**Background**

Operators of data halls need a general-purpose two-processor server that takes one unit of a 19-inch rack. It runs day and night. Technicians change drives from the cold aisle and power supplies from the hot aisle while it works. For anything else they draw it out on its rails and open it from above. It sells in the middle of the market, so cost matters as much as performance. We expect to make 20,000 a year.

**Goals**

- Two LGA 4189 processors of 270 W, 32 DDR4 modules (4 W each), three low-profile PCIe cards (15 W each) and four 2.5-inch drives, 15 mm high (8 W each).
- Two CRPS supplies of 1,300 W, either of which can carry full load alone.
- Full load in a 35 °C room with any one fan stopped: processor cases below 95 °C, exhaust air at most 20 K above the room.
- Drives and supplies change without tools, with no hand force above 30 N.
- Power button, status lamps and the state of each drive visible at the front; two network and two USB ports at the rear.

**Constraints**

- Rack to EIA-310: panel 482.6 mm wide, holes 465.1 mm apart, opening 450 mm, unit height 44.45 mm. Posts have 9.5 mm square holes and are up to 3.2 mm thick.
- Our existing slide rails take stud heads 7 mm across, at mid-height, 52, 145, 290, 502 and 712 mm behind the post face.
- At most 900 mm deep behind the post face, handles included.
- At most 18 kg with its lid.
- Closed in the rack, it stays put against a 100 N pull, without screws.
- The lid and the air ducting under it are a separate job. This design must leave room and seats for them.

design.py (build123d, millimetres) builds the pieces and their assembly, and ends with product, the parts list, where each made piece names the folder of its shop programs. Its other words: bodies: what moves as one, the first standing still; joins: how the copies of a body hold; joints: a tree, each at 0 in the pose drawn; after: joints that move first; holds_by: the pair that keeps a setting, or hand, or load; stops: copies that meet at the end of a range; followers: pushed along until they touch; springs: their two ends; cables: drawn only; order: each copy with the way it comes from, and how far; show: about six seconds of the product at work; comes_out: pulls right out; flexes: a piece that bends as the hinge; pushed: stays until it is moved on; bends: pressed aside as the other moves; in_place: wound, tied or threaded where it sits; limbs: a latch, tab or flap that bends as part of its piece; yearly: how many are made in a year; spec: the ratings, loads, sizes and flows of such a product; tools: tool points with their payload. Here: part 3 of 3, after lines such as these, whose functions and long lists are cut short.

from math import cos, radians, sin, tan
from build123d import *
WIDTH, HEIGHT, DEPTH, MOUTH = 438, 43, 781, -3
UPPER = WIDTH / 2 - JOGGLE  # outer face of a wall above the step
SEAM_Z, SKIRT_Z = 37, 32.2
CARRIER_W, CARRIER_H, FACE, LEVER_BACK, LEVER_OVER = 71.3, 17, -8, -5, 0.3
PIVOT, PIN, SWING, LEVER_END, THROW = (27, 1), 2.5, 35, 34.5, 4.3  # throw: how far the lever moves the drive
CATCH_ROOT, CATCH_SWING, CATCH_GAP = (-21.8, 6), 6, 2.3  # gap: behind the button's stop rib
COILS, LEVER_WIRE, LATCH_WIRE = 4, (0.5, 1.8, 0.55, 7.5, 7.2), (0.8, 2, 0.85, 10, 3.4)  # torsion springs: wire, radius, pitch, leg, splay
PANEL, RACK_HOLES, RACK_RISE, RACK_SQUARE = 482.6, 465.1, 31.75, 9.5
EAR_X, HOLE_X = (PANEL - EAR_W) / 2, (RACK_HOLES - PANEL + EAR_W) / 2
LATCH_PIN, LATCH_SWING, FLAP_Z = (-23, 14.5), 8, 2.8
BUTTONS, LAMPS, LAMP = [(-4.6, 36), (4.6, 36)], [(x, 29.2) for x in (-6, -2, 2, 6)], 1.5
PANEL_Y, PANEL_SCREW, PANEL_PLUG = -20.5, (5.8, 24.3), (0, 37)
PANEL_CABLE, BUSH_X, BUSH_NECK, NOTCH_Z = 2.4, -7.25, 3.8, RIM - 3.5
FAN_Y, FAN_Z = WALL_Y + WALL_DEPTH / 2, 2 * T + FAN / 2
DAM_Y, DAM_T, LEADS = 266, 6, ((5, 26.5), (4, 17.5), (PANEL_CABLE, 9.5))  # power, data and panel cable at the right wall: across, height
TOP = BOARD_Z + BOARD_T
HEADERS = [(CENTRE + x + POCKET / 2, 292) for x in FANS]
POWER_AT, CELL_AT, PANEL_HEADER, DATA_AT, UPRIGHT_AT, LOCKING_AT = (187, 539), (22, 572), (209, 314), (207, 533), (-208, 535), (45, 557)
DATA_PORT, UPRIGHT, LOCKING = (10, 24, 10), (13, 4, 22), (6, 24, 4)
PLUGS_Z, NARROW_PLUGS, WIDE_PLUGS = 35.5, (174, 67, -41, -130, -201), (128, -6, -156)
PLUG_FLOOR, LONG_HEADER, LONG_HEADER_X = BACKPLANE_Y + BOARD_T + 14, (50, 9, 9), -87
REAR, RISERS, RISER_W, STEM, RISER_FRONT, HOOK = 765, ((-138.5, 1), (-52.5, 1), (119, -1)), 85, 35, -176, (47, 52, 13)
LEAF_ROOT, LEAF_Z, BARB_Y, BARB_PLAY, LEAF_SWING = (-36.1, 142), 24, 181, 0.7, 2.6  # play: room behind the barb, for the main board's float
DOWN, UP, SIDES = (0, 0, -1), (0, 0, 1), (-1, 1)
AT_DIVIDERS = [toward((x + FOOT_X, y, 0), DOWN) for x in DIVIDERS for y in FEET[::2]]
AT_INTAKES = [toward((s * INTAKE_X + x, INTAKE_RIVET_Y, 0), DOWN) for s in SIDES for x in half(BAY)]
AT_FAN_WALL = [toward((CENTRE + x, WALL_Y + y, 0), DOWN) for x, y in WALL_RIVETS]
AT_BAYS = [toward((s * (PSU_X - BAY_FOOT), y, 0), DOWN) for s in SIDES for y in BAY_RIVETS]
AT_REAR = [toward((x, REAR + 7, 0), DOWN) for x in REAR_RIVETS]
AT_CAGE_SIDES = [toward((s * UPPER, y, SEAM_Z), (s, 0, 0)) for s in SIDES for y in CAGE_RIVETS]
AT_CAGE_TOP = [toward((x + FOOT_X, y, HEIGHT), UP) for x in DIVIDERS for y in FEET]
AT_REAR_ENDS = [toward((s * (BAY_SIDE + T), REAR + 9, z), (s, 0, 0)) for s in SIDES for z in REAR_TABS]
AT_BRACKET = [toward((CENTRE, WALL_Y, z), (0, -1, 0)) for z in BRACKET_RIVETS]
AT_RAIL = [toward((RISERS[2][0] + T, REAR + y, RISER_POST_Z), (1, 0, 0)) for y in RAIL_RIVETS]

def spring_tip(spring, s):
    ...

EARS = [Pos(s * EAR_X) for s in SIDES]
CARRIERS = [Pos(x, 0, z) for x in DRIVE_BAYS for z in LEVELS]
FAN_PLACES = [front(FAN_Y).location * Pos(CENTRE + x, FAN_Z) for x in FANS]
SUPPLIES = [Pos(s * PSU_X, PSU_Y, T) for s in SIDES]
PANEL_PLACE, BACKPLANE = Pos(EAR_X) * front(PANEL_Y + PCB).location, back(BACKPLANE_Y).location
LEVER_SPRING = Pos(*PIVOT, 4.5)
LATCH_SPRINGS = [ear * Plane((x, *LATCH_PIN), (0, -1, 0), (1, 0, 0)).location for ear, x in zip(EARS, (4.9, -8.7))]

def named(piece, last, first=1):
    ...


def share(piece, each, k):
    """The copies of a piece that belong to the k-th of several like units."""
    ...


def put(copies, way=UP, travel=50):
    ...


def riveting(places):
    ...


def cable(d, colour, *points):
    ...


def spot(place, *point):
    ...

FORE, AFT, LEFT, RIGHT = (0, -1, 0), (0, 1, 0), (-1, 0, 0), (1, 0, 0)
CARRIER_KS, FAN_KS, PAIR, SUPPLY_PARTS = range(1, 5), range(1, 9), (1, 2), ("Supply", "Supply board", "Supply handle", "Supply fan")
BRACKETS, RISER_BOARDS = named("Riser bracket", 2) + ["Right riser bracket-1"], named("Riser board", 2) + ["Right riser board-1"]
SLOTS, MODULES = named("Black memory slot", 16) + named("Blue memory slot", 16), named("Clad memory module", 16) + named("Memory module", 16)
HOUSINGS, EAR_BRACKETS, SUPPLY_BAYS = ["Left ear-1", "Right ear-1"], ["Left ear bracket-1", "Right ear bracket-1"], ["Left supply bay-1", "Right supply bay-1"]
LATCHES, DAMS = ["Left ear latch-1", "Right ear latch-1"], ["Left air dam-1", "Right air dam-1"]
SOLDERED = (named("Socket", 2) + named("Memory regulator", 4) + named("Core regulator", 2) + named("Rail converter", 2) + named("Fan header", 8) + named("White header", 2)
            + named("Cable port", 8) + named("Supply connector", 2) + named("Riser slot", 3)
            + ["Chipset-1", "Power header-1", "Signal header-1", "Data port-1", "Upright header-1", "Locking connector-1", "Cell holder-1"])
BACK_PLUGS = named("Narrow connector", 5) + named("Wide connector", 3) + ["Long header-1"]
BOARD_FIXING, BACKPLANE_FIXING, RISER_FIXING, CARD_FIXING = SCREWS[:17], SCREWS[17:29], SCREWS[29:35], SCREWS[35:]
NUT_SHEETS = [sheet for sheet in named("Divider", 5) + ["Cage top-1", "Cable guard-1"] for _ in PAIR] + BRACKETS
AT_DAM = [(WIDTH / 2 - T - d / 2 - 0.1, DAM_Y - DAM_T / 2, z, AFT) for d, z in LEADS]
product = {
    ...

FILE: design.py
    "joins": [
        # Studs, standoffs and nuts are clinched: the sheet flows into their knurl and groove
        *[[part, "Tray-1", "press"] for part in named("Rail stud", 10) + named("Board standoff", 17)],
        *[[nut, sheet, "press"] for nut, sheet in zip(named("Clinch nut", 17), NUT_SHEETS)],
        *[[part, "Tray-1", "glue"] for part in named("Bumper", 14) + named("Cable clip", 2) + DAMS + ["Edge trim-1"]],
        *[[pipe, "Right ear-1", "press"] for pipe in named("Light pipe", 4)],
        *[[f"Anti-tilt wire-{k}", f"Nut holder-{k}", "snap"] for k in range(1, 9)],
        ["Cable bush-1", "Right ear bracket-1", "press"],  # its flanges hold it in the notch and the ear shuts it in
        *[[pad, module, "glue"] for pad, module in zip(named("Gap pad", 6), named("Memory regulator", 4) + named("Core regulator", 2))],
        *[[part, "Main board-1", "solder"] for part in SOLDERED + SLOTS],
        *[[part, "Backplane-1", "solder"] for part in BACK_PLUGS + named("Drive connector", 4)],
        *[[module, slot, "press"] for module, slot in zip(MODULES, SLOTS)],  # gripped by spring contacts and latched by the ejectors
        *[join for k in PAIR for join in (
            [f"Latch pin-{k}", HOUSINGS[k - 1], "press"], [f"Switch-{k}", "Panel board-1", "solder"], [f"Button-{k}", f"Switch plunger-{k}", "press"],
            [f"Backing film-{k}", f"Backing plate-{k}", "glue"], *[[stud, f"Backing plate-{k}", "press"] for stud in share("Socket stud", 4, k)],
            *[[part, f"Sink base-{k}", "solder"] for part in [f"Long fins-{k}"] + share("Short fins", 2, k) + share("Heat pipe", 4, k)], [f"Sink cover-{k}", f"Long fins-{k}", "glue"],
            *[[holder, f"Sink base-{k}", "press"] for holder in share("Nut holder", 4, k)], [f"Converter sink-{k}", f"Rail converter-{k}", "glue"],
            [f"Sill-{k}", "Cage top-1", "weld"], [f"Light guide-{k}", "Cage top-1", "glue"])],
        ["Label-1", "Left ear-1", "glue"], ["Chipset sink-1", "Chipset-1", "glue"], ["Foam pad-1", "Fan wall-1", "glue"], ["Coin cell-1", "Cell holder-1", "snap"],
        *[[f"Lever pin-{k}", f"Carrier frame-{k}", "press"] for k in CARRIER_KS],
        *[[cap, f"Fan-{k}", "press"] for k in FAN_KS for cap in share("Fan cap", 2, k)],
        *[[f"Fan pad-{k}", f"Fan cap-{k}", "glue"] for k in range(1, 17)],
        *[[f"Fan-{k}", "Fan wall-1", "rests"] for k in FAN_KS],  # in use the lid keeps fans and risers down
        *[join for k, (bracket, board) in enumerate(zip(BRACKETS, RISER_BOARDS), 1) for join in (
            *[[post, bracket, "press"] for post in share("Riser standoff", 2, k)], [f"Card slot-{k}", board, "solder"],
            [f"Card-{k}", f"Card slot-{k}", "press"], [board, f"Riser slot-{k}", "press"])],  # card edges are gripped by spring contacts
    ],
    "joints": [
        *[joint for k, at in enumerate(CARRIERS, 1) for joint in (
            {"name": f"drive {k}", "type": "slide", "on": "chassis", "moves": f"carrier {k}", "at": spot(at, 0, 50, 0), "axis": FORE, "range": [0, 115],
             "comes_out": True, "after": {f"lever {k}": SWING}},
            {"name": f"lever {k}", "type": "hinge", "on": f"carrier {k}", "moves": f"lever {k}", "at": spot(at, *PIVOT, 8), "axis": UP, "range": [0, SWING],
             "after": {f"catch {k}": CATCH_SWING}, "holds_by": [f"Carrier frame-{k}", f"Lever-{k}"]})],
        *[{"name": f"fan {k}", "type": "hinge", "on": "chassis", "moves": f"rotor {k}", "at": spot(at, 0, 0, 0), "axis": AFT} for k, at in enumerate(FAN_PLACES, 1)],
        *[joint for k, at in enumerate(SUPPLIES, 1) for joint in (
            {"name": f"supply {k}", "type": "slide", "on": "chassis", "moves": f"supply {k}", "at": spot(at, 0, 90, 0), "axis": AFT, "range": [0, 205],
             "comes_out": True, "after": {f"supply latch {k}": LEAF_SWING}},
            {"name": f"supply latch {k}", "type": "hinge", "on": f"supply {k}", "moves": f"supply latch {k}", "at": spot(at, *LEAF_ROOT, LEAF_Z), "axis": DOWN,
             "range": [0, LEAF_SWING], "flexes": f"Supply latch-{k}"})],
        *[{"name": f"ear latch {k}", "type": "hinge", "on": "chassis", "moves": f"ear latch {k}", "at": spot(at, 0, *LATCH_PIN), "axis": LEFT, "range": [0, LATCH_SWING]}
          for k, at in enumerate(EARS, 1)],
        *[{"name": f"button {k}", "type": "slide", "on": "chassis", "moves": f"button {k}", "at": spot(PANEL_PLACE, *at, 7), "axis": AFT, "range": [0, 0.25]}
          for k, at in enumerate(BUTTONS, 1)],
    ],
    "followers": [{"joint": f"drive {k}", "between": [f"Lever-{k}", f"Divider-{3 if k < 3 else 4}"], "pushed": True} for k in CARRIER_KS],

    "limbs": [{"name": f"catch {k}", "of": f"Carrier frame-{k}", "box": [[-35, FACE - 1, 0], [CATCH_ROOT[0] + 2.05, CATCH_ROOT[1] - 0.3, CARRIER_H + 1]],
               "at": spot(at, *CATCH_ROOT, 9), "axis": DOWN, "range": [0, CATCH_SWING]} for k, at in enumerate(CARRIERS, 1)],
    "stops": [
        *[stop for k in CARRIER_KS for stop in (
            {"joint": f"drive {k}", "at": 0, "between": [f"Drive-{k}", f"Drive connector-{k}"]},
            *[{"joint": f"lever {k}", "at": end, "between": [f"Lever-{k}", f"Carrier frame-{k}"]} for end in (0, SWING)])],
        *[stop for k in PAIR for stop in (
            {"joint": f"supply {k}", "at": 0, "between": [f"Supply board-{k}", f"Supply connector-{k}"]},
            {"joint": f"ear latch {k}", "at": 0, "between": [LATCHES[k - 1], HOUSINGS[k - 1]]},
            {"joint": f"ear latch {k}", "at": LATCH_SWING, "between": [LATCHES[k - 1], EAR_BRACKETS[k - 1]]})],
    ],
    "bends": [pair for k in PAIR for pair in ([f"Shield-{2 * k - 1}", f"Carrier pan-{2 * k}"], [f"Shield-{2 * k - 1}", f"Lever-{2 * k}"], [f"Shield-{2 * k}", f"Sill-{k}"])],
    "springs": [
        *[{"copy": f"Torsion spring-{k}", "from": [f"carrier {k}", spot(at * LEVER_SPRING, *spring_tip(LEVER_WIRE, 1))],
           "to": [f"lever {k}", spot(at * LEVER_SPRING, *spring_tip(LEVER_WIRE, -1))]} for k, at in enumerate(CARRIERS, 1)],
        *[{"copy": f"Latch spring-{k}", "from": ["chassis", spot(at, *spring_tip(LATCH_WIRE, 1))], "to": [f"ear latch {k}", spot(at, *spring_tip(LATCH_WIRE, -1))]}
          for k, at in enumerate(LATCH_SPRINGS, 1)],
    ],

    "cables": [
        *[cable(1.8, colour, (x + dx - 3, FAN_Y + start, 39.5, AFT), (x + dx - 1.5, FAN_Y + 20, 40, AFT), (x + dx, FAN_Y + 30, 35.3, AFT), (x + dx, y, TOP + 9, DOWN))
          for x, y in HEADERS for dx, start, colour in ((0.9, -24, "#f6ecd8"), (-0.9, 2, "#f59a3c"))],
        # Backplane power, drive data and panel run along the right wall
        cable(LEADS[0][0], "black", (-NARROW_PLUGS[-1], PLUG_FLOOR + 1, PLUGS_Z, AFT), (213, 152, 29, AFT), AT_DAM[0], (212, 515, 27, AFT), (POWER_AT[0] + 6, POWER_AT[1], 21, LEFT)),
        cable(LEADS[1][0], "black", (-WIDE_PLUGS[1], PLUG_FLOOR, PLUGS_Z, AFT), (14, 143, 22, DOWN), (40, 130, 4, RIGHT), (185, 130, 4, RIGHT), (204, 160, 10, AFT), AT_DAM[1],
              (215.5, 340, 18.5, AFT), (209, 490, 13, AFT), (DATA_AT[0], DATA_AT[1] - DATA_PORT[1] / 2, TOP + 5, AFT)),
        cable(PANEL_CABLE, "black", (EAR_X, PANEL_Y + 4.5, PANEL_PLUG[1], AFT), *[(EAR_X + BUSH_X, y, SEAM_Z, AFT) for y in (-3, 1.5)], (UPPER, 8, 40.3, LEFT), (212, 16, 35, AFT), (216.3, 100, 12, AFT),
              AT_DAM[2], (210, 283, 13, AFT), (208, 303, 22, AFT), (*PANEL_HEADER, TOP + 9, DOWN)),
    ],
    "order": [
        put("Tray-1"), put(named("Board standoff", 17), DOWN, 10), put(named("Rail stud", 5), LEFT, 10), put(named("Rail stud", 10, 6), RIGHT, 10),
        put(named("Bumper", 14) + named("Cable clip", 2) + ["Edge trim-1"]),
        *[step for k in range(1, 6) for step in ({"group": f"divider {k}", "steps": [put(f"Divider-{k}"), put(share("Clinch nut", 2, k), FORE, 10)]}, put(f"@divider {k}"))],
        *riveting(AT_DIVIDERS),
        {"group": "panel", "steps": [put("Panel board-1"), *[put([f"Switch-{k}", f"Switch plunger-{k}"], FORE, 10) for k in PAIR], put(named("Button", 2), FORE, 10)]},
        {"group": "bushed bracket", "steps": [put("Right ear bracket-1"), put("Cable bush-1", LEFT, 10)]},
        *[step for k, s in zip(PAIR, SIDES) for step in (  # the ears are riveted while the cage is still open to the anvil
            {"group": f"ear {k}", "steps": [
                put(HOUSINGS[k - 1]), *([put(named("Light pipe", 4), FORE, 10), put("@panel", AFT, 35), put("Panel screw-1", AFT, 25)] if s > 0 else [put("Label-1", FORE, 10)]),
                put(LATCHES[k - 1], FORE, 45), put(f"Latch spring-{k}", AFT, 30), put(f"Latch pin-{k}", (s, 0, 0), 30),
                put("@bushed bracket" if s > 0 else "Left ear bracket-1", AFT, 20), put(share("Plastics screw", 2, k + 4), AFT, 12)]},
            put(f"@ear {k}", FORE, 40), put(share("Ear rivet", 2, k), (s, 0, 0), 6))],
        put(named("Intake", 2)), *riveting(AT_INTAKES),
        {"group": "cage top", "steps": [put("Cage top-1"), put(named("Sill", 2), DOWN, 15), put(share("Clinch nut", 2, 6), FORE, 10), put(named("Light guide", 2), DOWN, 15)]},
        put("@cage top"), *riveting(AT_CAGE_SIDES + AT_CAGE_TOP),
        {"group": "backplane", "steps": [put("Backplane-1"), put(named("Drive connector", 4), FORE, 10), put(BACK_PLUGS, AFT, 10)]},
        put("@backplane", AFT, 30), put(BACKPLANE_FIXING, AFT, 10),
        {"group": "fan wall", "steps": [put("Fan wall-1"), put("Centre bracket-1"), *riveting(AT_BRACKET), put("Foam pad-1", FORE, 10)]},
        put("@fan wall"), *riveting(AT_FAN_WALL), put(DAMS, AFT, 20),
        put(SUPPLY_BAYS), *riveting(AT_BAYS), put(named("Flush rivet", 2), RIGHT, 6), put(named("Flush rivet", 4, 3), LEFT, 6), put("Rear wall-1"), *riveting(AT_REAR + AT_REAR_ENDS),
        *[{"group": f"backing {k}", "steps": [put(f"Backing plate-{k}"), put(share("Socket stud", 4, k), DOWN, 35), put(f"Backing film-{k}")]} for k in PAIR],
        {"group": "board", "steps": [
            put("Main board-1"), put(SOLDERED), *[put([slot] + share("Ejector", 2, k)) for k, slot in enumerate(SLOTS, 1)], put(named("Gap pad", 6)),
            put(named("Memory regulator sink", 4) + named("Core regulator sink", 2) + named("Converter sink", 2) + ["Chipset sink-1", "Coin cell-1"]), put(named("Sink screw", 12), DOWN, 12),
            put("@backing 1", DOWN, 35), put("@backing 2", DOWN, 35), put(named("Bolster plate", 2)), put(named("Bolster nut", 8))]},
        {"put": ["@board"], "path": [[0, 0, 0.7], [0, -2, 0], [0, 0, 60]]}, put(BOARD_FIXING),
        {"group": "guard", "steps": [put("Cable guard-1"), put(share("Clinch nut", 2, 7), LEFT, 15)]}, put("@guard"), put(named("Flush screw", 18, 17), RIGHT, 10),
        put(named("Processor", 2)),
        *[step for k in PAIR for step in (
            {"group": f"sink {k}", "steps": [
                put(f"Sink base-{k}"), put(share("Heat pipe", 4, k)), put(f"Long fins-{k}"), put(share("Short fins", 2, k)), put(f"Sink cover-{k}"),
                *[put(share(piece, 4, k)) for piece in ("Nut holder", "Load spring", "Sink nut")], {"put": share("Snap ring", 4, k), "in_place": "opened"}]},
            put(f"@sink {k}"))],
        {"put": named("Anti-tilt wire", 8), "in_place": "opened"},  # they come on the holders, upright, and are swung under the bolster's tabs before the nuts are turned
        put(MODULES),
        *[step for k in FAN_KS for step in (
            {"group": f"fan {k}", "steps": [put([f"Fan-{k}", f"Fan rotor-{k}"]), put(f"Fan cap-{2 * k - 1}", FORE, 20), put(f"Fan cap-{2 * k}", AFT, 20), put(share("Fan pad", 2, k))]},
            put(f"@fan {k}"))],
        *[step for k, (x, s) in enumerate(RISERS, 1) for step in (
            {"group": f"riser board {k}", "steps": [put(RISER_BOARDS[k - 1]), put(f"Card slot-{k}", (s, 0, 0), 10)]},
            {"group": f"riser {k}", "steps": [
                put(BRACKETS[k - 1]), put(share("Riser standoff", 2, k), (-s, 0, 0), 15), put(f"Clinch nut-{k + 14}", (-s, 0, 0), 10),
                *([put("Riser rail-1", RIGHT, 10), *riveting(AT_RAIL)] if s < 0 else []),
                put(f"@riser board {k}", (s, 0, 0), 90), put(RISER_FIXING[2 * k - 2:2 * k], (s, 0, 0), 10), put(f"Card-{k}", (s, 0, 0), 90), put(CARD_FIXING[k - 1], (s, 0, 0), 10)]},
            put(f"@riser {k}"))],
        *[put([f"{piece}-{k}" for piece in (*SUPPLY_PARTS, "Supply latch")], AFT, 210) for k in PAIR],
        *[step for k in CARRIER_KS for step in (
            {"group": f"carrier {k}", "steps": [
                put(f"Carrier frame-{k}"), put(f"Torsion spring-{k}", FORE, 20), put(f"Lever-{k}", FORE, 20), put(f"Shield-{k}", AFT, 20), put(f"Carrier pan-{k}", DOWN, 25),
                put(share("Plastics screw", 2, k), DOWN, 12), put(f"Lever pin-{k}", DOWN, 20), put(f"Drive-{k}"), put(share("Flush screw", 4, k), DOWN, 10)]},
            put(f"@carrier {k}", FORE, 125))],  # it goes in with its lever open, which is shut last
    ],
    "show": [
        {"move": {"button 2": 0.25}, "seconds": 0.3}, {"move": {"button 2": 0}, "light": True, "seconds": 0.3},
        {"move": {f"fan {k}": 1440 for k in FAN_KS}, "seconds": 1.5, "steady": True},
        {"move": {"catch 4": CATCH_SWING}, "seconds": 0.3}, {"move": {"lever 4": SWING}, "seconds": 0.4}, {"move": {"drive 4": 90}, "seconds": 1},
        {"move": {"supply latch 2": LEAF_SWING}, "seconds": 0.2}, {"move": {"supply 2": 120}, "seconds": 1},
        {"move": {"drive 4": THROW, "supply 2": 0}, "seconds": 1}, {"move": {"lever 4": 0, "drive 4": 0, "supply latch 2": 0}, "seconds": 0.4}, {"move": {"catch 4": 0}, "seconds": 0.2},
    ],
    "spec": {
        "size": [PANEL, None, HEIGHT], "grams": 13000, "watts": 1030,
        "mates": [["Right ear bracket-1", "rack 19 1U"], ["Carrier pan-1", "drive 2.5 bay"], ["Drive-1", "drive 2.5"], ["Right supply bay-1", "CRPS bay"], ["Supply-1", "CRPS"],
                  ["Memory module-1", "DIMM"], ["Fan-1", "fan 40"]],
        "swap": {"pull": FORE, "grip": "Lever-4", "release": "catch 4", "tools": False},
        "air": {"in": FORE, "watts": 965, "rise": 15, "inlet": 35},  # in use a lid and a baffle lead the air through the sinks
    },
}
